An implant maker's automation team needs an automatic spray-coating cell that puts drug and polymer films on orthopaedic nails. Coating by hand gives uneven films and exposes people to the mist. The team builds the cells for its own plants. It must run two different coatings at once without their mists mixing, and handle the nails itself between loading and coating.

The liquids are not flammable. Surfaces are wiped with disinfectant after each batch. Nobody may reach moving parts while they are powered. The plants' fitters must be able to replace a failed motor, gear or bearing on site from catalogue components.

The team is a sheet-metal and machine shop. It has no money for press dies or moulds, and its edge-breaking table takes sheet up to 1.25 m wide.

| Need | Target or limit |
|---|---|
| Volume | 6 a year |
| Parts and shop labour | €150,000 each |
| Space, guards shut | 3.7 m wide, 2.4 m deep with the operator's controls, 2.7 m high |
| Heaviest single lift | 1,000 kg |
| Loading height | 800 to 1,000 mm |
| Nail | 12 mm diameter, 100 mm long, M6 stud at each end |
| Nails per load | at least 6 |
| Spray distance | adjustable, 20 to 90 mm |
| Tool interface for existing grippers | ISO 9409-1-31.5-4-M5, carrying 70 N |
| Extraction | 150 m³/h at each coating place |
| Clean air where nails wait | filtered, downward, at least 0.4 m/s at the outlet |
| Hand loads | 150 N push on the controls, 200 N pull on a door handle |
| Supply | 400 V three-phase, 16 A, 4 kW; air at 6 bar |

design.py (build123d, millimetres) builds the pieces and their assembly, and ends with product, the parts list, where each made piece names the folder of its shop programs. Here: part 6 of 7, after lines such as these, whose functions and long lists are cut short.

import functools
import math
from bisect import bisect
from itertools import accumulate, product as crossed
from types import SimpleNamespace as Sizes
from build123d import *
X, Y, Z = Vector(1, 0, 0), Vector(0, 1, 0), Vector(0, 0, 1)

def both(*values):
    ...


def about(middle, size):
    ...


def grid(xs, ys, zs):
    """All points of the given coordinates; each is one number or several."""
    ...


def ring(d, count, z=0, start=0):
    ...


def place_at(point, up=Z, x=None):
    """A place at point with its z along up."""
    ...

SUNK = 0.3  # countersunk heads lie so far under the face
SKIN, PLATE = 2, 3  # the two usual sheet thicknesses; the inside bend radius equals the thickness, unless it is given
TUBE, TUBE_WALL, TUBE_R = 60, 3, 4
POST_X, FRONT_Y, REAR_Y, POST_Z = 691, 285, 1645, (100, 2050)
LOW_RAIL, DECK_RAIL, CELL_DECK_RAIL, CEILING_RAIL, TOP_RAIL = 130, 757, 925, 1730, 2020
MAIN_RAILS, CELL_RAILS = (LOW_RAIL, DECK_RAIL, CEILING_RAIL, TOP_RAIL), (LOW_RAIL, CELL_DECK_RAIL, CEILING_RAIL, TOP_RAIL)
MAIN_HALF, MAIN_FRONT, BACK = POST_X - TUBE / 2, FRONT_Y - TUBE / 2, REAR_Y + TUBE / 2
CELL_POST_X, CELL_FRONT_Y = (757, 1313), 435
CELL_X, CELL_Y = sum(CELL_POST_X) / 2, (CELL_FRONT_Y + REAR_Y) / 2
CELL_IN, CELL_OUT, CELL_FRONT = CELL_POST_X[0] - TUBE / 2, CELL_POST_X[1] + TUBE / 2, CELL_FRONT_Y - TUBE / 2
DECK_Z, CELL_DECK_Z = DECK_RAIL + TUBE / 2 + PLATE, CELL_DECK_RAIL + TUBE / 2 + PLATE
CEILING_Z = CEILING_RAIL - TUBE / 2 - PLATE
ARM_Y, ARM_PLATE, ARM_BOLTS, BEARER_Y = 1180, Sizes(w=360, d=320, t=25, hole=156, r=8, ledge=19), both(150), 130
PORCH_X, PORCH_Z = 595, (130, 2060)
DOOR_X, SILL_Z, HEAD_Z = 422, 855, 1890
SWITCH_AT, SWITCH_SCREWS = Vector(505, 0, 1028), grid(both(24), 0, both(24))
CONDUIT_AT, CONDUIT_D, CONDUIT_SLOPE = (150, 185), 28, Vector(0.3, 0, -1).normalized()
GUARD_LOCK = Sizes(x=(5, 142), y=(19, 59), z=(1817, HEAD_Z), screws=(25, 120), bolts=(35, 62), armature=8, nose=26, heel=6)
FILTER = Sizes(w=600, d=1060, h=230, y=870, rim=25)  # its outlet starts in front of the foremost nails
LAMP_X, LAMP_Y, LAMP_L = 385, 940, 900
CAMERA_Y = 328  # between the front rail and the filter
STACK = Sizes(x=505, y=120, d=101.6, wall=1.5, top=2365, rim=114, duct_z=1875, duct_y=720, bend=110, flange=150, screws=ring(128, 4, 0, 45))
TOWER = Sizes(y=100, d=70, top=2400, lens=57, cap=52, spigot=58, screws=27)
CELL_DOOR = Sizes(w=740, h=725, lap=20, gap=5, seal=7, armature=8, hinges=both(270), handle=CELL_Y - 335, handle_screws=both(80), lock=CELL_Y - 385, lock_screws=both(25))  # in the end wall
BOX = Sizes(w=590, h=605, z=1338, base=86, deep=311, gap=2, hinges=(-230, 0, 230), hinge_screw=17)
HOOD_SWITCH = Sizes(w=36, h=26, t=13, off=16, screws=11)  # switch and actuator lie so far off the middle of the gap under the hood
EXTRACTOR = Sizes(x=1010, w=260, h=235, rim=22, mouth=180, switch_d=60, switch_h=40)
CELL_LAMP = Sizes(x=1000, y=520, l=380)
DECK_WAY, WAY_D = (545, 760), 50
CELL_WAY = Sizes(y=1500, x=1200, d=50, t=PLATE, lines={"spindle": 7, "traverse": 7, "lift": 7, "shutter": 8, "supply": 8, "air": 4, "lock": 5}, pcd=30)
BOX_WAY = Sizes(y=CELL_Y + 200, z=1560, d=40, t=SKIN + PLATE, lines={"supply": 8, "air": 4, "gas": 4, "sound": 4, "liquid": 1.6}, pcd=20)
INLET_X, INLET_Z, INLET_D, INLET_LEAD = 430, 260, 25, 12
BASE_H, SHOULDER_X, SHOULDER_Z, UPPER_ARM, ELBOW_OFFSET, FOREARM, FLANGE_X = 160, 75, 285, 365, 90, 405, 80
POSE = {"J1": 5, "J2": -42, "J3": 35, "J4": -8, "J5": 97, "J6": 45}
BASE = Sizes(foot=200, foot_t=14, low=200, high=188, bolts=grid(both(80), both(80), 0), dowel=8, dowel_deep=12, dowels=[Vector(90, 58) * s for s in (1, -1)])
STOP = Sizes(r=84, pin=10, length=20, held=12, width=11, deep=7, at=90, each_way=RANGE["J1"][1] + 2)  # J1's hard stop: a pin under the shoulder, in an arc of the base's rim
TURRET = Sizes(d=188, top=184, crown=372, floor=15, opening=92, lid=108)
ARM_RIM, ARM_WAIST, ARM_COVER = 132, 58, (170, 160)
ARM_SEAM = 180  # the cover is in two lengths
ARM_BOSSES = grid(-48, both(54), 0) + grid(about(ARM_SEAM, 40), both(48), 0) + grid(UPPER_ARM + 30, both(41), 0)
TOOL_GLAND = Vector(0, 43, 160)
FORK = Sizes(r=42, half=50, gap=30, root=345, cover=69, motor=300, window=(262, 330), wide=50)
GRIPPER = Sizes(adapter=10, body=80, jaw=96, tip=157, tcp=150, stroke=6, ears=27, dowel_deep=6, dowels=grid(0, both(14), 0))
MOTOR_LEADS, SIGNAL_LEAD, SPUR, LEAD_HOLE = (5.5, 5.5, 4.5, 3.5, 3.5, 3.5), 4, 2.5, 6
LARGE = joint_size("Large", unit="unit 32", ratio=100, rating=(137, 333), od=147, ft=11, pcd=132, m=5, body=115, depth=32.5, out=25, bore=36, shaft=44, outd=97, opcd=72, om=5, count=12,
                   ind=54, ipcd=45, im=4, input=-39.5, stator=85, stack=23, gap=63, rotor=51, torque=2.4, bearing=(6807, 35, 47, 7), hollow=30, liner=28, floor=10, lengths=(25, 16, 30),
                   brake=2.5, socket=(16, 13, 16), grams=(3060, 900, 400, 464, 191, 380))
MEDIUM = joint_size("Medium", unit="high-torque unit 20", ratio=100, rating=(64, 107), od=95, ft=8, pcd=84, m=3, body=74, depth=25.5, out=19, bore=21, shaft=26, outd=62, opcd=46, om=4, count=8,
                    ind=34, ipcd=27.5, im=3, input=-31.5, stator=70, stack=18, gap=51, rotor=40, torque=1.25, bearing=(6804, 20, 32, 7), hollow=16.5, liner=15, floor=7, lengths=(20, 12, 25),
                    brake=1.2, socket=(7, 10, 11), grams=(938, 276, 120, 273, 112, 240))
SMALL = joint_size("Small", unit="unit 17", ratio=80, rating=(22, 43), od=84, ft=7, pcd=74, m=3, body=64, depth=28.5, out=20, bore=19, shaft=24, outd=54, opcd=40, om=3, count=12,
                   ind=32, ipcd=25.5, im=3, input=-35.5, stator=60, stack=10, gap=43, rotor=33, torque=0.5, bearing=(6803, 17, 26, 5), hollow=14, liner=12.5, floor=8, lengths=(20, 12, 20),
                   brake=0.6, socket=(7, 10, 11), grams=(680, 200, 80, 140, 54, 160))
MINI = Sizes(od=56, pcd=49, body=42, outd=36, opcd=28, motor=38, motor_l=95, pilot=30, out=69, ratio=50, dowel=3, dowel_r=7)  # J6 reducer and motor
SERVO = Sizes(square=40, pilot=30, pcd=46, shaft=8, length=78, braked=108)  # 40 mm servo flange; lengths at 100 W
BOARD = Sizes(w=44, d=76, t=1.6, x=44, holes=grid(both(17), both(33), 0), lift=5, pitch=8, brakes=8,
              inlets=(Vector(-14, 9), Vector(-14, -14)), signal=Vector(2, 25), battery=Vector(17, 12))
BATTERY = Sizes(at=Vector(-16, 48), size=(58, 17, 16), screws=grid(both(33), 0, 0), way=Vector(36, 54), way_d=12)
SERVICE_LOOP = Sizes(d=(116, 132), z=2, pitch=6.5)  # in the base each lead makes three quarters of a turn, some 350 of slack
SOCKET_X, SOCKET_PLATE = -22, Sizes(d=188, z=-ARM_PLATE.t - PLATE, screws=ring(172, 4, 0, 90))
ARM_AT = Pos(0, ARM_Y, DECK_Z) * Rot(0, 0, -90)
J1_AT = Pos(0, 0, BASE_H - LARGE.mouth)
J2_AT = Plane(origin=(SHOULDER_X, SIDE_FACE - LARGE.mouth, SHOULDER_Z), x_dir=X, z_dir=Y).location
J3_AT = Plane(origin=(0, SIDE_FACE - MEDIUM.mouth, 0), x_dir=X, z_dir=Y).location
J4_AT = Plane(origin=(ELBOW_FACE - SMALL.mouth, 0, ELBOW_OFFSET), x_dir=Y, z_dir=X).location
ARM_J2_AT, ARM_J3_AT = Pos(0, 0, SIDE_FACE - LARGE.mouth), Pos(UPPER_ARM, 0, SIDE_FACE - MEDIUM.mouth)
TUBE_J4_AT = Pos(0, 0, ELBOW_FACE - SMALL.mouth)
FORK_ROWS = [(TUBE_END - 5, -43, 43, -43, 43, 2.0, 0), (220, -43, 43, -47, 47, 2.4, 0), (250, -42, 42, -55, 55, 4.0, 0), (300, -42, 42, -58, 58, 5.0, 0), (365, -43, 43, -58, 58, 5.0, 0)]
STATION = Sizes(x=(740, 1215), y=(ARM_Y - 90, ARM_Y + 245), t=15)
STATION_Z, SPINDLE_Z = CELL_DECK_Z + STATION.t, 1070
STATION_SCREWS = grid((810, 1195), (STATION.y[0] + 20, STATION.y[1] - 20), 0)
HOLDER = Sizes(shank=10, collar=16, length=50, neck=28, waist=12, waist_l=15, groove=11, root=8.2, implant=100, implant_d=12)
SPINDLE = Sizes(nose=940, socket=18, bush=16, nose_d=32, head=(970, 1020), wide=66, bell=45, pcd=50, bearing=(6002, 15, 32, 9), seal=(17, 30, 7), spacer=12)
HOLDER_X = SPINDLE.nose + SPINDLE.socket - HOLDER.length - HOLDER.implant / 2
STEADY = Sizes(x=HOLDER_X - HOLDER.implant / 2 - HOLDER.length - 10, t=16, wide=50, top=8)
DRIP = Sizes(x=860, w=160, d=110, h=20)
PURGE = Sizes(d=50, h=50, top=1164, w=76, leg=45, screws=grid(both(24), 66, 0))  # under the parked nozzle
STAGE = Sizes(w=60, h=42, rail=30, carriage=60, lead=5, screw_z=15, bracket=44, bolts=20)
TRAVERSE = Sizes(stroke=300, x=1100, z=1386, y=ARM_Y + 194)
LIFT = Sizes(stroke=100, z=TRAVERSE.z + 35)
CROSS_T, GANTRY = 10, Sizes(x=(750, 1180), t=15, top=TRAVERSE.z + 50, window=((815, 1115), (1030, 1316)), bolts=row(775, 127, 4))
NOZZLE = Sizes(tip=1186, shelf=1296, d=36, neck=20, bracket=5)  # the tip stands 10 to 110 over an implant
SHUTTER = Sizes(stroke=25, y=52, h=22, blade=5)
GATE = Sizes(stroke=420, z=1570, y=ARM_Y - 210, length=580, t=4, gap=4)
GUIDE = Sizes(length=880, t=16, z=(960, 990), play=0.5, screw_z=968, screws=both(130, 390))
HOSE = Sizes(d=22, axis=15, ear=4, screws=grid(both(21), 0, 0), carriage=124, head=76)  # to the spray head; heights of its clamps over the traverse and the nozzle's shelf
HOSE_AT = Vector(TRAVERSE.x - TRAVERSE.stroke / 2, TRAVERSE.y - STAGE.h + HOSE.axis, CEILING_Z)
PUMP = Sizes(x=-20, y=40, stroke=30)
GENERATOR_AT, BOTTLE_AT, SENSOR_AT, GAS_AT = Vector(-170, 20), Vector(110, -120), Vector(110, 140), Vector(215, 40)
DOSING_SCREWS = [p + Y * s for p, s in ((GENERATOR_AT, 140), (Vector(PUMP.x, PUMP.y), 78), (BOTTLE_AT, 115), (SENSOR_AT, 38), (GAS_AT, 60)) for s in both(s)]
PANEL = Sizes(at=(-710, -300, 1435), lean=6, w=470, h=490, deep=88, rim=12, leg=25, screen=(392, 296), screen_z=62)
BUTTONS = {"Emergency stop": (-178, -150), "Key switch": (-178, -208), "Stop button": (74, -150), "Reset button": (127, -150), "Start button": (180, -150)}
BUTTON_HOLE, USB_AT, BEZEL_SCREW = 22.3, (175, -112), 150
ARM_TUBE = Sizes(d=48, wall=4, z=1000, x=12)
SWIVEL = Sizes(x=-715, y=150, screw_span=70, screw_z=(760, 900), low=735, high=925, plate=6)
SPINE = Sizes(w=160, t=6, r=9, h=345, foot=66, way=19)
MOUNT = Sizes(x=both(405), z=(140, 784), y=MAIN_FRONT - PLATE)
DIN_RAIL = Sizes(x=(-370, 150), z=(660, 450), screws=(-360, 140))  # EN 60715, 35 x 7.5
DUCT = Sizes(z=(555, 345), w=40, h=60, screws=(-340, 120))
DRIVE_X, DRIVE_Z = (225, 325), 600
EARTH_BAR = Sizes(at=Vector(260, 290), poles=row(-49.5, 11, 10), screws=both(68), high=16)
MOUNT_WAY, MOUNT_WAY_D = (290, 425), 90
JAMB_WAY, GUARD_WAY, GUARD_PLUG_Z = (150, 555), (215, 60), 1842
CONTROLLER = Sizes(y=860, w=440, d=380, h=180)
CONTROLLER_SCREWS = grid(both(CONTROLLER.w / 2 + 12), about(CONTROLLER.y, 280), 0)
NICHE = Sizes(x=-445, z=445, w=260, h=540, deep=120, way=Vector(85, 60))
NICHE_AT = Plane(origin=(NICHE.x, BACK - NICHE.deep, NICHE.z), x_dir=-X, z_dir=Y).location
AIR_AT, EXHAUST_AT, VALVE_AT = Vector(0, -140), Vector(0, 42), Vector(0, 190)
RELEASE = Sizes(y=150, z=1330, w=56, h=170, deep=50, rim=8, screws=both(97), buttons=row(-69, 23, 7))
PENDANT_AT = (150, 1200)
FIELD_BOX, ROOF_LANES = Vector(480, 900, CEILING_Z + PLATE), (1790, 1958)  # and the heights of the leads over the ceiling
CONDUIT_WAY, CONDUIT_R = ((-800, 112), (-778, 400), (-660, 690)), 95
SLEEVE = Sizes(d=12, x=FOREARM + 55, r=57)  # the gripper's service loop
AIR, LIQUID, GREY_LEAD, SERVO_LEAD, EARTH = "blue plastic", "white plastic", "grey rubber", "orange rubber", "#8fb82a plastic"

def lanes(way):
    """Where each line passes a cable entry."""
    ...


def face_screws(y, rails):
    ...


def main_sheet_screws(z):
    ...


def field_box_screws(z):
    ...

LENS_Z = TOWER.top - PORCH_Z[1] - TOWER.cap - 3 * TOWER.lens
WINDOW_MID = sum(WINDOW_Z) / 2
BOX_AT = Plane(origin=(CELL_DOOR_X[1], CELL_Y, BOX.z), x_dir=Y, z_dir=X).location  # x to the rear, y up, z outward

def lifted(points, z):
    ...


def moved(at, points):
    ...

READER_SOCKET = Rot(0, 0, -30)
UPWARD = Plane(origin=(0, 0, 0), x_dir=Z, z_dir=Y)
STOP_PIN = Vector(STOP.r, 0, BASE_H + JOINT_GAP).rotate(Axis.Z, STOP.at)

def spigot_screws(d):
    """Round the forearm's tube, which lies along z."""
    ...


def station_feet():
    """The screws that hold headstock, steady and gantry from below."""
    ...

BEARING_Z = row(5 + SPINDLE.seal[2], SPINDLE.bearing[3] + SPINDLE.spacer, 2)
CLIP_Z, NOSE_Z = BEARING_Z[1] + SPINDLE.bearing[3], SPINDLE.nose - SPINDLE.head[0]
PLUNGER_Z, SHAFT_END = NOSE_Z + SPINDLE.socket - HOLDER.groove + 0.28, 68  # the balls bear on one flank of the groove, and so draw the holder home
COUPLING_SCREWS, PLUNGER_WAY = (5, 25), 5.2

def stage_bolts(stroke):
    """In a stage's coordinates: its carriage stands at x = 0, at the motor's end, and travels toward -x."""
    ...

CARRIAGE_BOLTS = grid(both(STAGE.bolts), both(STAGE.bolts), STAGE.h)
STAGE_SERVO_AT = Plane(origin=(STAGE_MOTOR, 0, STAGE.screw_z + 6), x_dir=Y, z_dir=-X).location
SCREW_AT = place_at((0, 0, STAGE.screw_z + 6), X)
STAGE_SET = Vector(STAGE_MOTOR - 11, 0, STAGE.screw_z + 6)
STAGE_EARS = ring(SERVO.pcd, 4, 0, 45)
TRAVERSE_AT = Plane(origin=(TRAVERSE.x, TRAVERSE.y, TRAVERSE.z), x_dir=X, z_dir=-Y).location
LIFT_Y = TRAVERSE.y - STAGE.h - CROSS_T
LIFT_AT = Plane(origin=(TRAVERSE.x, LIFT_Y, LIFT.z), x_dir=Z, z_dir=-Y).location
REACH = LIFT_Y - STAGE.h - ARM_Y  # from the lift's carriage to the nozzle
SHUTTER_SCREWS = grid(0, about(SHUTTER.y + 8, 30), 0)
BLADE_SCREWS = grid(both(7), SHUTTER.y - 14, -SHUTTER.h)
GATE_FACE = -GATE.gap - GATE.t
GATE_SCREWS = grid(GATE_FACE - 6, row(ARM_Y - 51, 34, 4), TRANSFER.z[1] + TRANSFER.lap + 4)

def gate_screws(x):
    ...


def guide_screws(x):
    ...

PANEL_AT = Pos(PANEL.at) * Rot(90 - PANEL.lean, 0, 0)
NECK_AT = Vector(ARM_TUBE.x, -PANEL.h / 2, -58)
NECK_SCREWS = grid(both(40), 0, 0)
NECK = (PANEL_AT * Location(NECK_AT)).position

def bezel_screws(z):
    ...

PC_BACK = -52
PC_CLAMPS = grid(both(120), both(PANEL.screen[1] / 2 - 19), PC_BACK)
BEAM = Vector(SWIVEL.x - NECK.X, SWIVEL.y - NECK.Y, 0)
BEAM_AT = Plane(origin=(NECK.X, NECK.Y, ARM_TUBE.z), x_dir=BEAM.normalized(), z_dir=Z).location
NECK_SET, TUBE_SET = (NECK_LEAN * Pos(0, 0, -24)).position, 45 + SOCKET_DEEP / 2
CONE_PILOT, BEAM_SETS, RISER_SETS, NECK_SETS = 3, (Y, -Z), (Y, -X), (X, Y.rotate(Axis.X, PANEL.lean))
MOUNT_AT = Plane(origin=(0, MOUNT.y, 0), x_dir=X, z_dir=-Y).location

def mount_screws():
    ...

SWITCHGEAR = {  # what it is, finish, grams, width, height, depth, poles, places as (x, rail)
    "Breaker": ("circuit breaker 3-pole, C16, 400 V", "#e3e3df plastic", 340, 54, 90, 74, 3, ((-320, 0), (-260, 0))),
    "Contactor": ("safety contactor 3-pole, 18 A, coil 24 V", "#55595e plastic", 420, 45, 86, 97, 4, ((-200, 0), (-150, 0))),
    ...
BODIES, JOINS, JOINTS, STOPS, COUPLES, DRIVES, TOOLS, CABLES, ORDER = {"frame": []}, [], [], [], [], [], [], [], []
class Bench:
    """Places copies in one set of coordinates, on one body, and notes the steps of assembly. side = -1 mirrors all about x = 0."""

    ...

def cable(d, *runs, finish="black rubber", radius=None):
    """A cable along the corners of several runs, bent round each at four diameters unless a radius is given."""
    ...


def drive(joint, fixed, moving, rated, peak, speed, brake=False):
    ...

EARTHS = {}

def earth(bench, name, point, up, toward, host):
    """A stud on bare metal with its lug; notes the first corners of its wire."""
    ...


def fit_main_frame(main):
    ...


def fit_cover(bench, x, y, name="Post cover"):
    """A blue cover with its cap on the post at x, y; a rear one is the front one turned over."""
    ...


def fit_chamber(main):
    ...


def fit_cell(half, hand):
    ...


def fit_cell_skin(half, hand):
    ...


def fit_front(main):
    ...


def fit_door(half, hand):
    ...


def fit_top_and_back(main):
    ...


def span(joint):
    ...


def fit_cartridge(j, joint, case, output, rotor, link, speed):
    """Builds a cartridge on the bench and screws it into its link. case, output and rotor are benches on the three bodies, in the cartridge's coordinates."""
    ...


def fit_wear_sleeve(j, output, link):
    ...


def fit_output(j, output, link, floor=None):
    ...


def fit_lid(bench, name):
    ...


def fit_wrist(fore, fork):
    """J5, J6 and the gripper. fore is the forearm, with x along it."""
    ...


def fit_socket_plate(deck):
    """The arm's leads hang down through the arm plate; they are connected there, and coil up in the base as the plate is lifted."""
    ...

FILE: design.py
def fit_arm(main):
    """The arm, from the base out. Gives the benches of its links."""
    deck = main.on(ARM_AT)
    base = deck.group("arm")
    link = base.put("Arm base")
    shoulder = base.joint("J1", "hinge", (0, 0, BASE_H), Z, span("J1")).on(Rot(0, 0, POSE["J1"]))
    fit_cartridge(LARGE, "J1", base.on(J1_AT), shoulder.on(J1_AT), base.on(J1_AT).joint("J1 rotor", "hinge", (0, 0, 0), Z), link, 262)
    turret = shoulder.group("turret")
    link = turret.put("Shoulder")
    turret.put("Stop pin", STOP_PIN + Z * (STOP.held - STOP.length / 2), way=-Z, travel=30, join="press", to=link)
    fit_wear_sleeve(LARGE, turret.on(J1_AT), link)
    shoulder.fit(turret, travel=30)
    fit_output(LARGE, shoulder.on(J1_AT), link, TURRET.floor)
    arm = shoulder.joint("J2", "hinge", (SHOULDER_X, 0, SHOULDER_Z), Y, span("J2")).on(Pos(SHOULDER_X, 0, SHOULDER_Z) * Rot(0, POSE["J2"], 0) * UPWARD.location)
    fit_cartridge(LARGE, "J2", shoulder.on(J2_AT), arm.on(ARM_J2_AT), shoulder.on(J2_AT).joint("J2 rotor", "hinge", (0, 0, 0), Z), link, 240)
    casting = arm.group("upper arm")
    upper = casting.put("Upper arm")
    for j, at in ((LARGE, ARM_J2_AT), (MEDIUM, ARM_J3_AT)):
        fit_wear_sleeve(j, casting.on(at), upper)
    arm.fit(casting, travel=30)
    fit_output(LARGE, arm.on(ARM_J2_AT), upper)
    fit_lid(shoulder, "Shoulder cap")
    fit_lid(shoulder, "Shoulder cover")

    elbow = arm.joint("J3", "hinge", (UPPER_ARM, 0, 0), Z, span("J3")).on(Pos(UPPER_ARM, 0, 0) * UPWARD.location.inverse() * Rot(0, POSE["J3"], 0))
    head = elbow.group("elbow")
    link = head.put("Elbow")
    fit_cartridge(MEDIUM, "J3", head.on(J3_AT), arm.on(ARM_J3_AT), head.on(J3_AT).joint("J3 rotor", "hinge", (0, 0, 0), Z), link, 300)
    COUPLES[-1]["ratio"] *= -1  # here the housing turns and the output stands
    fore = elbow.joint("J4", "hinge", (0, 0, ELBOW_OFFSET), X, span("J4")).on(Pos(0, 0, ELBOW_OFFSET) * Rot(POSE["J4"], 0, 0))
    tube = fore.on(place_at((0, 0, 0), X))
    fit_cartridge(SMALL, "J4", head.on(J4_AT), tube.on(TUBE_J4_AT), head.on(J4_AT).joint("J4 rotor", "hinge", (0, 0, 0), Z), link, 300)
    elbow.fit(head, way=-Y, travel=30)
    fit_output(MEDIUM, arm.on(ARM_J3_AT), upper)
    arm.put("Lower arm cover", travel=30)
    arm.put("Upper arm cover", travel=30)
    arm.screws("Cap", 4, 16, lifted(ARM_BOSSES, ARM_RIM + 8), Z, 25)
    turning = tube.group("forearm tube")
    link = turning.put("Forearm tube")
    fit_wear_sleeve(SMALL, turning.on(TUBE_J4_AT), link)
    tube.fit(turning, travel=30)
    fit_output(SMALL, tube.on(TUBE_J4_AT), link)
    tube.put("Tool gland", place_at(TOOL_GLAND, Y), way=Y, travel=20)
    fit_lid(elbow, "Elbow cover")
    fit_lid(elbow, "Roll cover")
    fork = fore.put("Fork", way=X, travel=30)
    for p in spigot_screws(2 * (FORK_ROWS[0][2] - SUNK)):
        tube.screws("Countersunk", 5, 16, [p], Vector(p.X, p.Y).normalized())
    wrist, hand = fit_wrist(fore, fork)
    deck.fit(base, travel=60)
    deck.screws("Cap", 10, 35, lifted(BASE.bolts, BASE.foot_t), Z, 6, singly=True)
    fit_socket_plate(deck)
    return Sizes(base=deck, shoulder=shoulder, arm=arm, elbow=elbow, fore=fore, wrist=wrist, hand=hand)


def fit_holder(bench):
    """An implant between its two holder ends, along x."""
    bench.put("Implant", place_at((0, 0, 0), X))
    return [bench.put("Holder end", place_at(way * HOLDER.implant / 2, way), way=way, travel=20) for way in (X, -X)]


def fit_stage(bench, axis, hand, stroke, speed, brake):
    """A stage with its servo; gives the bench of its carriage."""
    name = f"{hand} {axis.lower()}"
    carriage = bench.joint(name, "slide", (0, 0, STAGE.screw_z), -X, (0, stroke), **({"after": {f"{hand} traverse": 230}} if brake else {}))
    spin = bench.joint(f"{name} screw", "hinge", SCREW_AT.position, X)
    _, nut, screw = bench.step([bench.copy(f"{axis} rail"), carriage.copy(f"{axis} carriage"), spin.copy(f"{axis} screw")])
    bench.screws("Cap", 5, 12, lifted(stage_bolts(stroke), 5), Z, STAGE.rail - 5)
    seat = bench.on(STAGE_SERVO_AT)
    motor, rotor = seat.step([seat.copy(f"{axis} servo"), spin.copy(f"{axis} rotor", STAGE_SERVO_AT)], -Z, 25)
    seat.screws("Cap", 4, 12, lifted(STAGE_EARS[::2] if bench.side > 0 else STAGE_EARS[1::2], -5), -Z)
    spin.screws("Set", 4, 6, [STAGE_SET + Z * 10], Z, 14)
    COUPLES.append({"follows": f"{name} screw", "drive": name, "ratio": bench.side * 360 / STAGE.lead, "between": [screw, nut], "unit": True})
    drive(name, motor, rotor, 340, 750, speed, brake)
    return carriage


def fit_spindle(station, hand):
    head = station.on(Plane(origin=(SPINDLE.head[0], ARM_Y, SPINDLE_Z), x_dir=Y, z_dir=X).location)
    spin = head.joint(f"{hand} spindle", "hinge", (0, 0, 0), Z)
    number, length = SPINDLE.bearing[0], SPINDLE.head[1] - SPINDLE.head[0]
    stock = head.put("Headstock", way=Y)
    head.put("Spindle seal", Z * 4, travel=60, join="press", to=stock)
    shaft = spin.put("Spindle", way=-Z, travel=80)
    spin.put("Spindle bush", Z * NOSE_Z, way=-Z, travel=25, join="press", to=shaft)
    for z in BEARING_Z:
        inner, outer = head.step([spin.copy(f"Bearing {number} inner ring", Z * z), head.copy(f"Bearing {number} outer ring", Z * z)], Z, 70)
        JOINS.extend([[inner, shaft, "press"], [outer, stock, "press"]])
        if z == BEARING_Z[0]:
            head.put("Bearing spacer", Z * (z + SPINDLE.bearing[3]), travel=70)
    spin.put("Circlip", Z * CLIP_Z, travel=40, join="snap", to=shaft)
    near, far = [[Y * (SERVO.shaft / 2 + 8) + Z * (SHAFT_END - 13 + z)] for z in COUPLING_SCREWS]
    hub = spin.on(Rot(0, 0, 45))
    hub.put("Coupling", Z * (SHAFT_END - 13), travel=50)
    hub.screws("Set", 4, 8, near, Y)
    head.put("Motor bell", Pos(0, 0, length) * Rot(0, 0, 45), travel=50)
    seat = Z * (length + SPINDLE.bell)
    motor, output = head.step([head.copy("Spindle servo", seat), spin.copy("Spindle servo output", seat)], Z, 30)
    hub.screws("Set", 4, 8, far, Y, 22)
    head.screws("Cap", 4, 60, ring(SPINDLE.pcd, 4, seat.Z + 6), Z)
    drive(f"{hand} spindle", motor, output, 1.4, 2, 1800)
    holder = station.on(Pos(HOLDER_X, ARM_Y, SPINDLE_Z), body=spin.body).group(f"{hand} holder")
    fit_holder(holder)  # it is pulled out against the plungers and carried off; drawn as fast to the spindle
    station.fit(holder, way=-X, travel=40)
    for way in (X, -X):
        spin.put("Ball plunger", place_at(way * (HOLDER.shank / 2 + 0.1) + Z * PLUNGER_Z, way), way=way, travel=20)
    station.put("Steady", Plane(origin=(STEADY.x + STEADY.t / 2, ARM_Y, SPINDLE_Z), x_dir=Y, z_dir=X).location, way=-X, travel=40)


def fit_hose_clamp(bench, length):
    bench.put("Hose clamp", travel=40)
    bench.screws("Button", 5, length, lifted(HOSE.screws, HOSE.ear), Z)


def fit_station(cell, hand):
    station = cell.group(f"{hand} station")
    plate = station.put(f"{hand.title()} station plate", Z * CELL_DECK_Z)
    fit_spindle(station, hand)
    station.put("Gantry", (0, TRAVERSE.y + GANTRY.t / 2, 0))
    station.screws("Countersunk", 6, 30, lifted(station_feet(), CELL_DECK_Z + SUNK), -Z)
    station.put("Drip tray", (DRIP.x, ARM_Y, STATION_Z), way=-Y, travel=160, join="rests", to=plate)
    purge = station.on(Pos(TRAVERSE.x, ARM_Y, STATION_Z))
    stand = purge.put("Purge stand")
    purge.screws("Button", 5, 12, lifted(PURGE.screws, SKIN), Z)
    purge.put("Purge cup", Z * (PURGE.top - STATION_Z), join="rests", to=stand)
    carriage = fit_stage(station.on(TRAVERSE_AT), "Traverse", hand, TRAVERSE.stroke, 100, False)
    carriage.put("Cross plate", Z * STAGE.h)
    carriage.screws("Cap", 5, 12, lifted(CARRIAGE_BOLTS, STAGE.h + CROSS_T - 5.5), Z)
    fit_hose_clamp(carriage.on(place_at((0, HOSE.carriage, STAGE.h), -Z, Y)), 12)
    lift = fit_stage(station.on(LIFT_AT, body=carriage.body), "Lift", hand, LIFT.stroke, 50, True)
    head = station.on(Pos(TRAVERSE.x, ARM_Y, NOZZLE.shelf), body=lift.body).group(f"{hand} spray head")
    head.put("Nozzle bracket")
    head.put("Nozzle", way=-Z, travel=30)
    head.put("Nozzle nut", Z * NOZZLE.bracket, travel=30)
    blade = head.joint(f"{hand} shutter", "slide", (0, SHUTTER.y, -12), Y, (0, SHUTTER.stroke))
    drive(blade.body, *head.step([head.copy("Shutter cylinder"), blade.copy("Shutter slide")], -Z, 20), 30, 30, 300)
    head.screws("Button", 4, 12, lifted(SHUTTER_SCREWS, NOZZLE.bracket), Z)
    blade.put("Shutter", way=-Z, travel=20)
    blade.screws("Button", 3, 6, [p - Z for p in BLADE_SCREWS], -Z)
    fit_hose_clamp(head.on(place_at((0, REACH - NOZZLE.bracket, HOSE.head), -Y)), 10)
    station.fit(head, way=-Y, travel=200)
    lift.screws("Button", 5, 12, lifted(CARRIAGE_BOLTS, STAGE.h + NOZZLE.bracket), Z)
    cell.fit(station, path=[Z * 10, X * 650])
    cell.fix(lifted(STATION_SCREWS, STATION_Z), Z, STATION.t, "Cap", singly=True)
    MOVING[hand] = Sizes(traverse=cell.on(body=carriage.body), lift=cell.on(body=lift.body))


def fit_gate(cell, hand):
    wall = cell.on(Pos(CELL_IN - PLATE, 0, 0))
    gate = wall.joint(f"{hand} gate", "slide", (-24, ARM_Y, GATE.z), -Y, (0, GATE.stroke))
    gate.put("Gate", X * (GATE_FACE + GATE.t / 2), way=-X)
    drive(gate.body, *wall.step([wall.copy("Gate cylinder", Z * GATE.z), gate.copy("Gate carriage", (0, ARM_Y, GATE.z))], -X), 160, 160, 300)
    wall.fix(gate_screws(-5), -X, 5)
    gate.screws("Button", 4, 10, GATE_SCREWS, -X)
    wall.put("Gate guide", Y * GATE.y, path=[-Z * 20, -X * 100])
    wall.fix(guide_screws(-GUIDE.t), -X, GUIDE.t)


def fit_dosing(box, hand):
    back = box.on(Pos(0, 0, SKIN))
    for name, at in (("Generator", GENERATOR_AT), ("Bottle", BOTTLE_AT), ("Flow sensor", SENSOR_AT), ("Gas controller", GAS_AT)):
        back.put(name, at)
    pump = back.on(Pos(PUMP.x, PUMP.y))
    plunger = pump.joint(f"{hand} syringe", "slide", (0, -49, 103), Y, (0, PUMP.stroke))
    drive(plunger.body, *pump.step([pump.copy("Syringe pump"), plunger.copy("Syringe plunger")]), 60, 60, 5)
    back.fix(lifted(DOSING_SCREWS, SKIN), Z, 2 * SKIN, sunk=200)


def fit_switchgear(main):
    main.put("Floor pan", (0, 0, LOW_RAIL + TUBE / 2), way=Y, travel=1500)
    main.fix(main_sheet_screws(LOW_RAIL + TUBE / 2 + PLATE), Z, PLATE)
    floor = main.on(Pos(0, 0, LOW_RAIL + TUBE / 2 + PLATE))
    floor.put("Arm controller", way=Y, travel=1100)
    floor.fix(lifted(CONTROLLER_SCREWS, SKIN), Z, SKIN, singly=True)
    plate = main.on(MOUNT_AT).group("switchgear")
    sheet = plate.put("Mounting plate")
    earth(plate, "plate", (180, 440, 0), Z, -Y, sheet)
    plate.grommet(MOUNT_WAY_D, PLATE, Vector(*MOUNT_WAY), -Z, sheet)
    rails = plate.put("Top-hat rail", *grid(0, DIN_RAIL.z, 0))
    plate.put("Wiring duct", *grid(0, DUCT.z, 0))
    plate.fix(lifted(mount_screws()[0], 1), Z, 1)
    for name, (*_, places) in SWITCHGEAR.items():
        for x, rail in places:
            plate.put(name, (x, DIN_RAIL.z[rail], 0), join="snap", to=rails[rail])
    plate.put("Servo drive", *grid(DRIVE_X, DRIVE_Z, 0))
    plate.put("Earth bar", EARTH_BAR.at)
    plate.fix(lifted(mount_screws()[1], SKIN), Z, SKIN)
    main.fit(plate, path=[-Y * 12, Z * 27, -Y * 400])
    for z, shift in zip(MAIN_RAILS, (40, -60)):
        main.fix(face_screws(MOUNT.y, [z]), -Y, PLATE, then=[Z * shift, -Y * 400])


def fit_arm_controls(main):
    release = main.on(Plane(origin=(DOOR_X, RELEASE.y, RELEASE.z), x_dir=-Y, z_dir=-X).location)
    release.put("Brake release")
    release.fix(grid(0, RELEASE.screws, SKIN), Z, SKIN)
    main.put("Pendant socket", place_at((-PORCH_X, *PENDANT_AT), -X), way=-X, travel=60)
    main.put("Control nut", place_at((PLATE - PORCH_X, *PENDANT_AT), X), path=[X * 50, -Y * 300])


def fit_cone_screws(bench, d, centre, ways):
    for way in ways:
        bench.put(f"Cone screw M{d}", place_at(centre + way * ARM_TUBE.d / 2, way), way=way, travel=28)


def fit_panel(main):
    """The operator panel on its swing arm; gives the bench of the arm."""
    swivel = Vector(SWIVEL.x, SWIVEL.y, ARM_TUBE.z)
    main.put("Conduit gland", place_at((-PORCH_X, *CONDUIT_AT), -X), way=-X, travel=30)
    main.put("Panel nut", place_at((PLATE - PORCH_X, *CONDUIT_AT), X), path=[X * 50, -Y * 300])
    arm = main.joint("panel swivel", "hinge", swivel, -Z, (0, 60))
    beam = arm.on(BEAM_AT)
    bracket, head = main.step([main.copy("Wall joint", swivel), beam.copy("Wall joint head", X * BEAM.length)], -Y, 200)
    JOINTS[-1]["holds_by"] = [bracket, head]
    main.put("Backing plate", X * (PLATE - PORCH_X), path=[X * 60, -Y * 300])
    main.screws("Cap", 8, 20, grid(PLATE + SWIVEL.plate - PORCH_X, about(SWIVEL.y, SWIVEL.screw_span), SWIVEL.screw_z), X, 50, [-Y * 300])
    beam.put("Beam tube", place_at(X * 45, X), way=-X, travel=50)
    beam.put("Arm elbow", way=-X, travel=50)
    beam.put("Riser tube", Z * 45, travel=50)
    for centre, ways in ((X * TUBE_SET, BEAM_SETS), (Z * TUBE_SET, RISER_SETS), (X * (BEAM.length - TUBE_SET), BEAM_SETS)):
        fit_cone_screws(beam, 8, centre, ways)
    panel = arm.on(PANEL_AT).group("operator panel")
    spine = panel.put("Panel spine", Z * (-PANEL.deep - 5), join="weld", to=panel.put("Panel housing", Z * (-PANEL.deep - 5)))
    neck = panel.on(place_at(NECK_AT, Y))
    neck.grommet(SPINE.way, SPINE.t, Z * (SKIN + SPINE.t), -Z, spine)
    neck.put("Panel coupling", way=-Z)
    neck.screws("Cap", 6, 16, lifted(NECK_SCREWS, SKIN + SPINE.t), Z, 20)
    face = panel.group("panel face")
    face.put("Panel front")
    screen = face.on(Pos(0, PANEL.screen_z, -SKIN))
    screen.put("Panel PC")
    screen.put("Panel clamp", *[Pos(p) * Rot(0, 0, 180 * (p.Y < 0)) for p in PC_CLAMPS], way=-Z)
    screen.screws("Button", 4, 8, lifted(PC_CLAMPS, PC_BACK - SKIN), -Z)
    for name, at in (*BUTTONS.items(), ("Service socket", USB_AT)):
        control = face.on(Pos(*at, -SKIN))
        parts = [control.copy(name)]
        if name == "Emergency stop":
            parts.append(control.joint("emergency stop", "slide", (0, 0, 7), -Z, (0, 5)).copy("Emergency stop head"))
            JOINTS[-1]["holds_by"] = parts
        control.step(parts)
        control.put("Control nut", place_at(-Z * PLATE, -Z), way=-Z)
    panel.fit(face)
    for points, out in zip(bezel_screws(-16), (X, -X, Y, -Y)):
        corner = out * (abs(points[0].dot(out)) + SKIN)
        panel.put("Side bezel" if out.X else "Top bezel", Plane(origin=corner, x_dir=Z.cross(out) * -1, z_dir=-Z).location, way=out, travel=20)
        panel.fix([p + out * SKIN for p in points], out, SKIN, d=4)
    arm.fit(panel, travel=40)
    fit_cone_screws(neck.into(arm), 6, NECK_SET, NECK_SETS)
    return arm


MOVING = {}


def on_plate(x, z, out):
    return Vector(x, MOUNT.y - out, z)


def wire_switchgear(main, ways):
    """Mains, and the wiring on the mounting plate."""
    (upper, lower), (y, z), way = DIN_RAIL.z, JAMB_WAY, ways.pop(0)
    x, d, supply = INLET_X, INLET_LEAD, SWITCHGEAR["Supply terminals"][-1][0][0]
    cable(d, main.via((x, BACK + 420, d / 2), (x, BACK + 200, d / 2), (x, BACK + 130, INLET_Z), (x, BACK - 250, INLET_Z), (x, BACK - 500, way.Z), way + Y * 600, way + Y * (y + 10),
                      on_plate(supply, lower - 26, 92), on_plate(supply, lower - 26, 38)))
    cable(12, main.via(on_plate(supply, lower + 26, 38), on_plate(supply, lower + 26, 92), (392, y + 10, lower + 26), (392, y + 10, z), (SWITCH_AT.X, y + 10, z), SWITCH_AT + Y * (y + 10), SWITCH_AT + Y * 50))
    cable(12, main.via(SWITCH_AT + Vector(-16, 50, 0), SWITCH_AT + Vector(-16, y - 10, 0), (SWITCH_AT.X - 16, y - 10, z), (392, y - 10, z), (392, y - 10, 790), on_plate(-320, 790, 36), on_plate(-320, upper + 45, 36)))

    def end(name, k=0):
        _, _, _, _, high, _, _, places = SWITCHGEAR[name]
        x, rail = places[k]
        return x, DIN_RAIL.z[rail] + (high / 2 if rail else -high / 2)

    links = [(end("Breaker"), end("Breaker", 1)), (end("Breaker"), end("Terminal row")), (end("Supply terminals"), end("Terminal row")), (end("Breaker", 1), end("Power supply")),
             (end("Power supply"), end("Fuse module")), (end("Fuse module"), end("PLC")), (end("Fuse module"), end("Terminal row")),
             (end("Fuse module"), end("Contactor")), (end("Contactor"), end("Contactor", 1)), (end("Contactor", 1), end("Terminal row")),
             (end("Safety relay"), end("Contactor")), (end("Safety relay"), end("Contactor", 1)), (end("Safety relay"), end("Safety relay", 1)),
             (end("Safety relay"), end("Terminal row")), (end("Safety relay", 1), end("PLC")), (end("PLC"), end("Terminal row"))]
    for k, ((x0, z0), (x1, z1)) in enumerate(links):  # through the slots of the upper duct
        x0, x1 = (20 * round((x + 10) / 20) - 10 for x in (x0, x1))
        lane, out = DUCT.z[0] + 6 * (k % 4 - 1.5), 20 + 5 * (k // 4)
        cable(4, main.via(on_plate(x0, z0, out), on_plate(x0, lane, out), on_plate(x1, lane, out), on_plate(x1, z1, out)), finish=GREY_LEAD)
    for x in DRIVE_X:  # supply, bus and the two channels of safe torque off
        cable(8, main.via(on_plate(100, lower, 50), on_plate(100, lower, 150), on_plate(100, 760, 150), on_plate(x, 760, 150), on_plate(x, DRIVE_Z + 100, 150)), finish=GREY_LEAD)


def wire_air(main, leave, vent):
    """The air's way through the niche, and the leads of its valves."""
    niche, d = main.on(NICHE_AT), INLET_LEAD
    port = AIR_AT + Vector(-55, 0, 30)
    x, _, z = niche.point(port - X * 55)
    cable(d, main.via((x, BACK + 420, d / 2), (x, BACK + 200, d / 2), (x, BACK + 130, z)), niche.via(port - X * 55, port), finish=AIR)
    cable(8, niche.via(*[p + Vector(x, y, 20) for p, x, y in ((AIR_AT, 55, 0), (AIR_AT, 95, 0), (EXHAUST_AT, 95, -30), (EXHAUST_AT, 40, -30))]), finish=AIR)
    cable(8, niche.via(*[p + Vector(x, 0, 17) for p, x in ((EXHAUST_AT, -40), (EXHAUST_AT, -112), (VALVE_AT, -112), (VALVE_AT, -75))]), finish=AIR)
    for terminal, source in (((-210, DIN_RAIL.z[1] - 46, 56), VALVE_AT + Vector(37.5, -30, 72)), ((30, DIN_RAIL.z[1] - 23, 35), EXHAUST_AT + Vector(30, -20, 62))):
        cable(6, leave(terminal), vent(source)[::-1], finish=GREY_LEAD)


def wire_earths(main, leave):
    """Green and yellow, 6 mm2: each stud has one wire, to a terminal of its own on the earth bar."""
    (y, z), feed = JAMB_WAY, on_plate(149, DIN_RAIL.z[1] - 15, 20)
    poles = [(EARTH_BAR.at.X + x, EARTH_BAR.at.Y, EARTH_BAR.high) for x in EARTH_BAR.poles]
    in_front = [main.via(feed, feed + X * 18, on_plate(167, 380, 70)), EARTHS["plate"] + main.via(on_plate(180, 372, 20)), EARTHS["hatch"] + main.via((370, 60, 200)),
                EARTHS["surround"] + main.via((500, y - 40, 800), (500, y, z - 14), (370, y, z - 14), (370, 50, 450))]
    behind = [main.via((460, 420, 600)) + EARTHS["frame"][::-1], main.via((460, BACK - 150, 480)) + EARTHS["rear"][::-1],
              *[main.on(side=side).via((450, 700, 640), (CELL_POST_X[0] + 34, 850, 640)) + EARTHS[f"{hand} cell"][::-1] for side, hand in ((1, "right"), (-1, "left"))]]
    for run in in_front:
        x, high, out = poles.pop(0)
        cable(4, run, main.via(on_plate(x, high, out + 45), on_plate(x, high, out)), finish=EARTH)
    for run in behind:
        cable(4, leave(poles.pop(0)), run, finish=EARTH)


def wire_arm_controls(main, pass_plate):
    """From the brake release and the pendant's socket to the arm controller."""
    (y, z), back = JAMB_WAY, CONTROLLER.y - CONTROLLER.d / 2
    x, socket = DOOR_X + RELEASE.deep - 8, Vector(44 - PORCH_X, *PENDANT_AT)
    runs = ((0, 100, [(x, y + 3, RELEASE.z - RELEASE.h / 2), (x, y + 3, z + 14), (378, y + 3, z + 14), (378, y + 3, MOUNT_WAY[1] + 20)]),
            (-60, 200, [socket, socket + X * 60, (socket.X + 60, y, z + 14), (-380, y, z + 14), (-380, 52, z + 14), (150, 52, MOUNT_WAY[1])]))
    for port, front, way in runs:
        cable(7, main.via(*way), pass_plate(front), main.via((port, back - 80, 260), (port, back, 260)), finish=GREY_LEAD)


def wire_panel(main, arm):
    """The conduit, and in it the panel's supply, network and stop circuit."""
    y, z = JAMB_WAY
    low, top = Vector(-PORCH_X + 8, *CONDUIT_AT), Vector(SWIVEL.x, SWIVEL.y, SWIVEL.high - 50)
    mouth = top + CONDUIT_SLOPE * 110
    cable(8, main.via(on_plate(-90, DIN_RAIL.z[1] + 8, 50), on_plate(-90, DIN_RAIL.z[1] + 8, 110), (-330, y, z), (-510, y, z), (-510, y, CONDUIT_AT[1] + 25), low), finish=GREY_LEAD)
    cable(CONDUIT_D, main.via(low, low - X * 50, *[(x, SWIVEL.y, z) for x, z in CONDUIT_WAY], mouth), radius=CONDUIT_R)
    panel, behind = arm.on(PANEL_AT), 17 - PANEL.deep
    fork = Vector(NECK_AT.X, -170, behind)
    cable(8, main.via(mouth, top), arm.via((SWIVEL.x, SWIVEL.y, ARM_TUBE.z), (NECK.X, NECK.Y, ARM_TUBE.z), NECK), panel.via(fork, fork + Y * 150, (NECK_AT.X, 30, PC_BACK - SKIN)), finish=GREY_LEAD)
    for at in (*BUTTONS.values(), USB_AT):
        cable(4, panel.via(fork, (*at, behind), (*at, -44 - SKIN)), finish=GREY_LEAD)

def wire_roof(main):
    """From the field box to the lamps, the camera, the tower and the extractors' airflow switches."""
    low, high = ROOF_LANES
    runs = [[(380, 820, low), (380, CAMERA_Y, low), (0, CAMERA_Y, low), (0, CAMERA_Y, CEILING_Z)], [(370, 820, high), (370, 400, high), (0, 400, high), (0, TOWER.y, high), (0, TOWER.y, PORCH_Z[1] + LENS_Z - 20)]]
    for s in (1, -1):
        over = [(FIELD_BOX.X, 900, high), (-FIELD_BOX.X, 900, high), (-FIELD_BOX.X, 900, low)] if s < 0 else []
        runs += [over + [(s * LAMP_X, LAMP_Y, low), (s * LAMP_X, LAMP_Y, CEILING_Z)],
                 over + [(s * 820, 900, low), (s * 820, CELL_LAMP.y, low), (s * CELL_LAMP.x, CELL_LAMP.y, low), (s * CELL_LAMP.x, CELL_LAMP.y, CEILING_Z)]]
    runs += [grid((FIELD_BOX.X, x), FIELD_BOX.Y, high) + [(x, STACK.duct_y + EXTRACTOR.switch_d / 2, high)] for x in both(EXTRACTOR.x)]
    for k, run in enumerate(runs):
        port = FIELD_BOX + Vector(0, 18 * k - 45, 30)
        cable(5, main.via(port, port + Z * 60, *run))


def wire_head(half, hand):
    """The hose from the ceiling to the traverse, and from there each line to the head. Gives the hose's fixed mouth."""
    traverse, lift = MOVING[hand].traverse, MOVING[hand].lift
    fixed, clamp = HOSE_AT - Z * HOSE.axis, Vector(TRAVERSE.x, HOSE_AT.Y, TRAVERSE.z + HOSE.carriage)
    r, nozzle = (fixed.Z - clamp.Z) / 2, Vector(TRAVERSE.x, ARM_Y, NOZZLE.shelf)
    bight, held = TRAVERSE.x + 30 + r, nozzle + Vector(0, REACH - NOZZLE.bracket - HOSE.axis, HOSE.head)
    # It rolls as an energy chain does: its fixed end lies over the middle of the stroke.
    cable(HOSE.d, half.via(fixed - X * 20, (bight, fixed.Y, fixed.Z)), traverse.via((bight, clamp.Y, clamp.Z), clamp - X * 12), radius=r)
    cable(7, traverse.via(clamp - X * 12, clamp - X * 50, (clamp.X - 50, clamp.Y, LIFT.z + 165), (clamp.X - 50, LIFT_Y - 21, LIFT.z + 165), (clamp.X - 20, LIFT_Y - 21, LIFT.z + 165)), finish=SERVO_LEAD, radius=22)
    ends = ((8, AIR, Vector(3, 3), [(60, 70, 40), (60, SHUTTER.y, -7), (15, SHUTTER.y, -7)]), (4, AIR, Vector(-4, 4), [(-42, 50, 30), (-42, 0, -40), (-NOZZLE.d / 2, 0, -40)]),
            (4, "black rubber", Vector(-4, -3), [(-11, 35, 60), (-7, 0, 50), (-7, 0, 14)]), (1.6, LIQUID, Vector(2, -5), [(0, 35, 70), (0, 0, 60), (0, 0, 26)]))
    for d, finish, lane, way in ends:  # shutter, shroud gas, ultrasound and liquid; their arch takes up the lift's stroke
        out = clamp + Vector(0, lane.Y, lane.X)
        cable(d, traverse.via(out - X * 12, out - X * 48, out + Vector(-48, -150, 0), out + Vector(-48, -150, 130)),
              lift.via(held + lane + Z * 268, held + lane - Z * 30, *[nozzle + Vector(*p) for p in way]), finish=finish, radius=max(3 * d + 2, 18))
    return fixed - X * 20


def wire_dosing(box, inlet):
    """Within the end box; gives the ways of its five lines from their ends through the door's cable entry, as (diameter, finish, corners)."""
    hub = GENERATOR_AT + Vector(0, 125, 70)
    guard = Vector(BOX.w / 2 - SKIN - HOOD_SWITCH.t / 2, HOOD_SWITCH.w / 2, BOX.base + BOX.gap / 2 - HOOD_SWITCH.off)
    cable(4, box.via((hub.X + 26, hub.Y, 82), (hub.X + 26, hub.Y + 31, 82), (guard.X, hub.Y + 31, 82), guard + Y * 40, guard), finish=GREY_LEAD)  # the hood switch
    for k, (at, way) in enumerate(((Vector(PUMP.x, PUMP.y), [(0, 64, 70)]), (SENSOR_AT, [(0, 55, 16), (0, 26, 16)]), (GAS_AT, [(-20, 75, 40), (-20, 45, 40)]))):
        x, y = hub.X + 8 + 6 * k, inlet.Y - 22 - 6 * k
        cable(4, box.via((x, hub.Y, 70), (x, y, 70), (at.X + way[0][0], y, 70), *[at + Vector(*p) for p in way]), finish=GREY_LEAD)
    cable(1.6, box.via(BOTTLE_AT + Vector(0, 100, 55), (BOTTLE_AT.X, PUMP.y + 48, 55), (PUMP.x + 60, PUMP.y + 48, 126), (PUMP.x + 15, PUMP.y + 48, 126)), finish=LIQUID, radius=20)
    cable(1.6, box.via((PUMP.x, PUMP.y + 60, 126), (PUMP.x, SENSOR_AT.Y, 126), SENSOR_AT + Vector(-60, 0, 15), SENSOR_AT + Vector(-30, 0, 15)), finish=LIQUID, radius=20)
    lines = {"supply": (GREY_LEAD, [hub, (hub.X, inlet.Y, 70)], 70),
             "air": (AIR, [GAS_AT + Vector(30, 20, 30), GAS_AT + Vector(55, 20, 30), GAS_AT + Vector(55, 90, 55)], 55),
             "gas": (AIR, [GAS_AT + Z * 125, GAS_AT + Z * 160], 160),
             "sound": ("black rubber", [GENERATOR_AT + Vector(24, -70, 202), GENERATOR_AT + Vector(24, -70, 240)], 240),
             "liquid": (LIQUID, [SENSOR_AT + Vector(30, 0, 15), SENSOR_AT + Vector(70, 0, 15)], 70)}
    through = {name: inlet + p for name, p in lanes(BOX_WAY).items()}
    return {name: (BOX_WAY.lines[name], finish, box.via(*way, through[name] + Z * high, through[name] - Z * 66)) for name, (finish, way, high) in lines.items()}


def wire_cell(half, hand, leave, vent):
    """leave(source) gives a cable's way from the switchgear to behind the mounting plate, and vent(source) a tube's way out of the air niche."""
    side, upper, lower = half.side, *DIN_RAIL.z
    ups = {name: Vector(CELL_WAY.x, CELL_WAY.y) + p for name, p in lanes(CELL_WAY).items()}
    servo_x, mouth = DRIVE_X[side > 0], wire_head(half, hand)

    def rise(run, height, up):
        """up: a line of the cell's cable entry, or a place in the grommets of deck and ceiling."""
        up = ups[up] if isinstance(up, str) else up + Vector(*DECK_WAY)
        return run + half.via(up + Z * run[-1][1].Z, up + Z * height)

    def into_hose(y):
        """Along the ceiling, in the lane at y."""
        return half.via((1180, y, mouth.Z), (mouth.X - 60, y, mouth.Z), mouth - X * 60, mouth)

    def loop(k):
        """The slack for the door's swing, from the door to the frame."""
        return half.via((1290 - 6 * k, 1290, 1440), (1290 - 6 * k, 1340, 1640))

    cable(7, rise(leave((servo_x, DRIVE_Z - 60, 182)), 1020, "spindle"), half.via((1260, 1420, SPINDLE_Z), (1260, ARM_Y, SPINDLE_Z), (SPINDLE.head[1] + SPINDLE.bell + 140, ARM_Y, SPINDLE_Z)), finish=SERVO_LEAD)
    cable(7, rise(leave((servo_x, DRIVE_Z, 182)), 1270, "traverse"), half.via((TRAVERSE.x + 140, 1460, TRAVERSE.z), (TRAVERSE.x + 140, TRAVERSE.y - 1, TRAVERSE.z)), finish=SERVO_LEAD)
    cable(7, rise(leave((servo_x, DRIVE_Z + 60, 182)), 1600, "lift"), into_hose(1430), finish=SERVO_LEAD)
    cable(8, rise(vent(VALVE_AT + Vector(side * 12.5, 0, 72)), 1600, "shutter"), into_hose(1440), finish=AIR)
    lines = wire_dosing(MOVING[hand].door.on(BOX_AT), Vector(BOX_WAY.y - CELL_Y, BOX_WAY.z - BOX.z))
    sources = {"supply": leave((side * 12, lower, 50)), "air": vent(AIR_AT + Vector(side * 8 - 35, 0, 64))}
    for k, (name, (d, finish, run)) in enumerate(lines.items()):
        cable(d, run, loop(k), rise(sources[name], 1640, name)[::-1] if name in sources else into_hose(1270 + 6 * (k - 2)), finish=finish, radius=max(4 * d, 20))
    lock, low = Vector(CELL_OUT - SKIN - 13, CELL_DOOR.lock, WINDOW_MID - 40), CELL_DECK_Z + 12
    cable(5, rise(leave((75 + side * 8, upper - 41, 84)), low + 30, "lock"), half.via((1270, 1440, low), (1270, lock.Y, low), lock - Z * 200, lock))
    cable(8, rise(vent(VALVE_AT + Vector(side * 62.5, 0, 72)), 1640, -Y * 15), half.via((CELL_IN - 18, 720, 1640), (CELL_IN - 18, 720, GATE.z + 18)), finish=AIR)
    low, high = ROOF_LANES
    cable(7, rise(leave((-20 + side * 8, lower + 12, 50)), low, Vector(6, 15)), half.via((820, 810, low), (EXTRACTOR.x - EXTRACTOR.w / 2, 810, low)), finish=GREY_LEAD)
    cable(5, rise(leave((75 + side * 16, upper - 41, 84)), high, Vector(-6, 15)), half.via((350, DECK_WAY[1] + 15, high), (350, 380, high), (GUARD_WAY[0], 380, high), (*GUARD_WAY, high), (*GUARD_WAY, GUARD_PLUG_Z),
                                                                                 (GUARD_LOCK.x[1] + 40, sum(GUARD_LOCK.y) / 2, GUARD_PLUG_Z)))


def wire_arm(arm):
    """A lead to each motor, and the signal lead with a spur to each encoder, through the hollow joints."""
    sizes, seats = (LARGE, LARGE, MEDIUM, SMALL), [arm.base.on(J1_AT), arm.shoulder.on(J2_AT), arm.elbow.on(J3_AT), arm.elbow.on(J4_AT)]
    outputs = [arm.shoulder.on(J1_AT), arm.arm.on(ARM_J2_AT), arm.arm.on(ARM_J3_AT), arm.fore.on(place_at((0, 0, 0), X) * TUBE_J4_AT)]
    socket, board = Vector(SOCKET_X, 0, SOCKET_PLATE.z + 9), Vector(BOARD.x, 0, SOCKET_PLATE.z + PLATE + BOARD.lift + BOARD.t)

    def plug(k, behind):
        return seats[k].via(sizes[k].plug - Z * behind, sizes[k].plug)

    def to_servo(y, z):
        return arm.fore.via((240, y, z), (FORK.motor - SERVO.square / 2 - 7, y, z))

    def to_wrist(z):
        x, y = FORK.window[0] + 5.5, FORK.half - SERVO.braked - 4.5  # between the back of the J5 motor and the cheek's cover
        return arm.fore.via((x, -8, z), (x, y, z), (FOREARM, y, z)) + arm.wrist.via((z, 5 - MINI.motor / 2, 0))

    for p in BOARD.inlets:  # the brakes' cores, and those of encoders and gripper
        cable(SIGNAL_LEAD, arm.base.via(socket + X * 12, socket + Vector(12, 0, 16), board + p + Z * 18, board + p), finish=GREY_LEAD, radius=12)
    under = Z * (SOCKET_PLATE.z - 12)
    way = (BATTERY.at + X * BATTERY.size[0] / 2 + under, BATTERY.way + under, BATTERY.way + Z * (board.Z + 16), board + BOARD.battery + Z * 16, board + BOARD.battery)
    for side, finish in ((-1, "red rubber"), (1, "black rubber")):  # a core from each pole
        cable(1.2, arm.base.via(*[p + Vector(side, side) for p in way]), finish=finish, radius=8)
    wides, narrows, closes = ring(12, 6, 0, 180), ring(8, 5, 0, 180), ring(5.4, 3)  # the leads side by side in the bores; the last is the signal lead
    for seat, j, splice in zip(seats, sizes, (wides[-1], wides[-1], narrows[-1], closes[-1])):
        cable(3, seat.via(j.lead + Z * 8, j.lead - Z * 2), finish=SERVO_LEAD)
        rim, out = moved(READER_SOCKET, [X * (1 - j.brake_d / 2), X * (-9 - j.brake_d / 2)])
        cable(SPUR, seat.via(splice + Z * (j.end - 2), splice + Z * (j.end - 11), out + Z * (j.end - 11), out + Z * (j.brake_back - 3), rim + Z * (j.brake_back - 3)), finish=GREY_LEAD, radius=8)
    cable(SPUR, arm.fore.via((TOOL_GLAND.Z - 15, 0, 0)), to_servo(-18, 7), finish=GREY_LEAD)
    cable(SPUR, arm.fore.via((TOOL_GLAND.Z - 15, 0, 0), (240, -8, -2)), to_wrist(2), finish=GREY_LEAD)
    for k, d in enumerate((*MOTOR_LEADS, SIGNAL_LEAD)):
        if k < 6:  # the phases come straight from the socket; the brake's pair joins them from the board
            start, brake = socket + ring(16, 6, 0, 180)[k], board + Vector(BOARD.brakes, BOARD.pitch * (k - 3))
            cable(2, arm.base.via(brake, brake + Z * 16, start + Z * 6), finish=GREY_LEAD, radius=8)
        else:
            start = board + BOARD.signal
        level = SERVICE_LOOP.z + SERVICE_LOOP.pitch * (k // 2)
        run = arm.base.via(start, *lifted([start], level), *ring(SERVICE_LOOP.d[k % 2] / math.cos(math.pi / 8), 8, level, 225 if k < 6 else 90)[:7])
        if k == 0:
            run += plug(0, J1_AT.position.Z + LARGE.end - level)
        else:
            wide = wides[k - 1]
            run += seats[0].via(wide + Z * (LARGE.end - 15)) + outputs[0].via(wide + Z * 72)
        if k == 1:
            run += arm.shoulder.via((4, -10, 240), (10, -10, 305)) + seats[1].via((-47, -34, LARGE.wall), (-47, -34, LARGE.end - 17)) + plug(1, 17)
        if k > 1:
            narrow = narrows[k - 2]
            run += arm.shoulder.via(Vector(22, -40, 248) + narrow) + seats[1].via(narrow + Vector(-44, 31, LARGE.end - 15), wide + Z * (LARGE.end - 15))
            run += outputs[1].via(wide + Z * 78) + arm.arm.via(Vector(ARM_SEAM, 22, 112) + wide) + outputs[2].via(narrow + Z * 70) + seats[2].via(narrow + Z * (MEDIUM.end - 15))
        if k == 2:
            run += plug(2, 15)
        if k > 2:
            run += arm.elbow.via((4 * k - 24, -63, 38), (4 * k - 28, -32, 42))
        if k == 3:
            run += arm.elbow.via((-36, -22, 57), (-58, -22, 66)) + plug(3, 15)
        if k > 3:
            close = closes[k - 4]
            run += arm.elbow.via((-36, -16, 54 + k), (-63, -14, 66)) + seats[3].via(close + Z * (SMALL.end - 20)) + outputs[3].via(close + Z * 70)
        if k == 4:
            run += to_servo(-12, 8)
        if k == 5:
            run += to_wrist(-2)
        if k == 6:
            run += arm.fore.via((TOOL_GLAND.Z, 0, 0), (TOOL_GLAND.Z, 0, TOOL_GLAND.Y + 4))
        cable(d, run, finish=SERVO_LEAD if k < 6 else "black rubber", radius=3 * d + 0.5)
    loop = [Vector(SLEEVE.x + 2.5 * k, 0, SLEEVE.r / math.cos(math.pi / 8)).rotate(Axis.X, -112.5 - 45 * k) for k in range(9)]
    cable(SLEEVE.d, arm.fore.via((TOOL_GLAND.Z, 0, TOOL_GLAND.Y + 4), (TOOL_GLAND.Z, 0, 115), (320, 60, 85), (SLEEVE.x - 5, 88, 45), *loop), arm.hand.via((-20, 80, 40), (0, 19, 40)), radius=SLEEVE.r - 4)


def wire_machine(main, halves, arm, panel):
    ways = [Vector(MOUNT_WAY[0] + p.X, 0, MOUNT_WAY[1] + p.Y) for p in [Vector()] + ring(30, 6) + ring(52, 11) + ring(72, 14)]

    vents = [NICHE.way + p for p in ring(26, 8)]

    def pass_plate(front):
        way = ways.pop(0)
        return main.via(on_plate(way.X, way.Z, front), way + Y * (400 + 5 * len(ways)))

    def leave(source):
        x, z, out = source
        front = max(out + 36, 120 if z < DUCT.z[0] else 200)
        return main.via(on_plate(x, z, out), on_plate(x, z, front)) + pass_plate(front)

    def vent(source):
        way, over = vents.pop(), NICHE.deep - 12
        return main.on(NICHE_AT).via(source, *lifted([source, way], over), way - Z * (90 + 9 * len(vents)))

    wire_switchgear(main, ways)
    back, plug = CONTROLLER.y - CONTROLLER.d / 2, Vector(0, ARM_Y - SOCKET_X, DECK_Z + SOCKET_PLATE.z - 70)
    for d, x, terminal in ((10, 120, 70), (6, 60, 50)):  # the arm controller's supply, and its bus and stop channels
        cable(d, leave((terminal, DIN_RAIL.z[1], 50)), main.via((x, back - 80, 260), (x, back, 260)), finish=GREY_LEAD)
    cable(16, main.via((0, back + CONTROLLER.d, 260), (0, plug.Y, 260), plug))
    wire_arm_controls(main, pass_plate)
    wire_air(main, leave, vent)
    wire_earths(main, leave)
    for d, x, terminal, ends in ((10, 12, -40, [(FIELD_BOX.X, 750, FIELD_BOX.Z + 70), FIELD_BOX + Vector(0, -95, 30)]), (8, -12, -60, [(DECK_WAY[0], FILTER.y + 230, 1800), (FILTER.w / 2, FILTER.y + 230, 1800)])):
        run, up = leave((terminal, DIN_RAIL.z[1], 50)), Vector(DECK_WAY[0] + x, DECK_WAY[1] + 4)
        cable(d, run, main.via(up + Z * run[-1][1].Z, up + Z * 1800, *ends), finish=GREY_LEAD)
    for hand, half in halves.items():
        wire_cell(half, hand, leave, vent)
    wire_roof(main)
    wire_panel(main, panel)
    wire_arm(arm)


def fit_machine():
    main = Bench()
    halves = {"right": main, "left": main.on(side=-1)}
    fit_main_frame(main)
    arm = fit_arm(main)
    fit_switchgear(main)
    fit_chamber(main)
    main.put("Field box", FIELD_BOX)
    main.fix(field_box_screws(FIELD_BOX.Z + SKIN), Z, SKIN)
    for hand, half in halves.items():
        fit_cover(half, POST_X, FRONT_Y)
        fit_cover(half, POST_X, REAR_Y)
        fit_cell(half, hand)
        fit_cell_skin(half, hand)
    fit_arm_controls(main)
    panel = fit_panel(main)
    fit_front(main)
    for hand, half in halves.items():
        fit_door(half, hand)
    fit_top_and_back(main)
    wire_machine(main, halves, arm, panel)


def reach(point, roll):
    """Joint moves that put the gripper's centre at point, hanging plumb, with its jaws at roll to the arm's plane."""
    offset, forearm = Vector(point) - Vector(0, ARM_Y, DECK_Z), math.hypot(FOREARM, ELBOW_OFFSET)
    u, v = math.hypot(offset.X, offset.Y) - SHOULDER_X, offset.Z + FLANGE_X + GRIPPER.tcp - SHOULDER_Z
    line, far = math.degrees(math.atan2(u, v)), math.hypot(u, v)
    spread = [math.degrees(math.acos((a * a + far * far - b * b) / (2 * a * far))) for a, b in ((UPPER_ARM, forearm), (forearm, UPPER_ARM))]
    shoulder, pitch = line - spread[0], line + spread[1] - math.degrees(math.atan2(FOREARM, ELBOW_OFFSET))
    angles = {"J1": math.degrees(math.atan2(offset.X, -offset.Y)), "J2": shoulder, "J3": pitch - shoulder, "J4": 0, "J5": 90 - pitch, "J6": roll}
    return {joint: round(angle - POSE[joint], 2) for joint, angle in angles.items()}
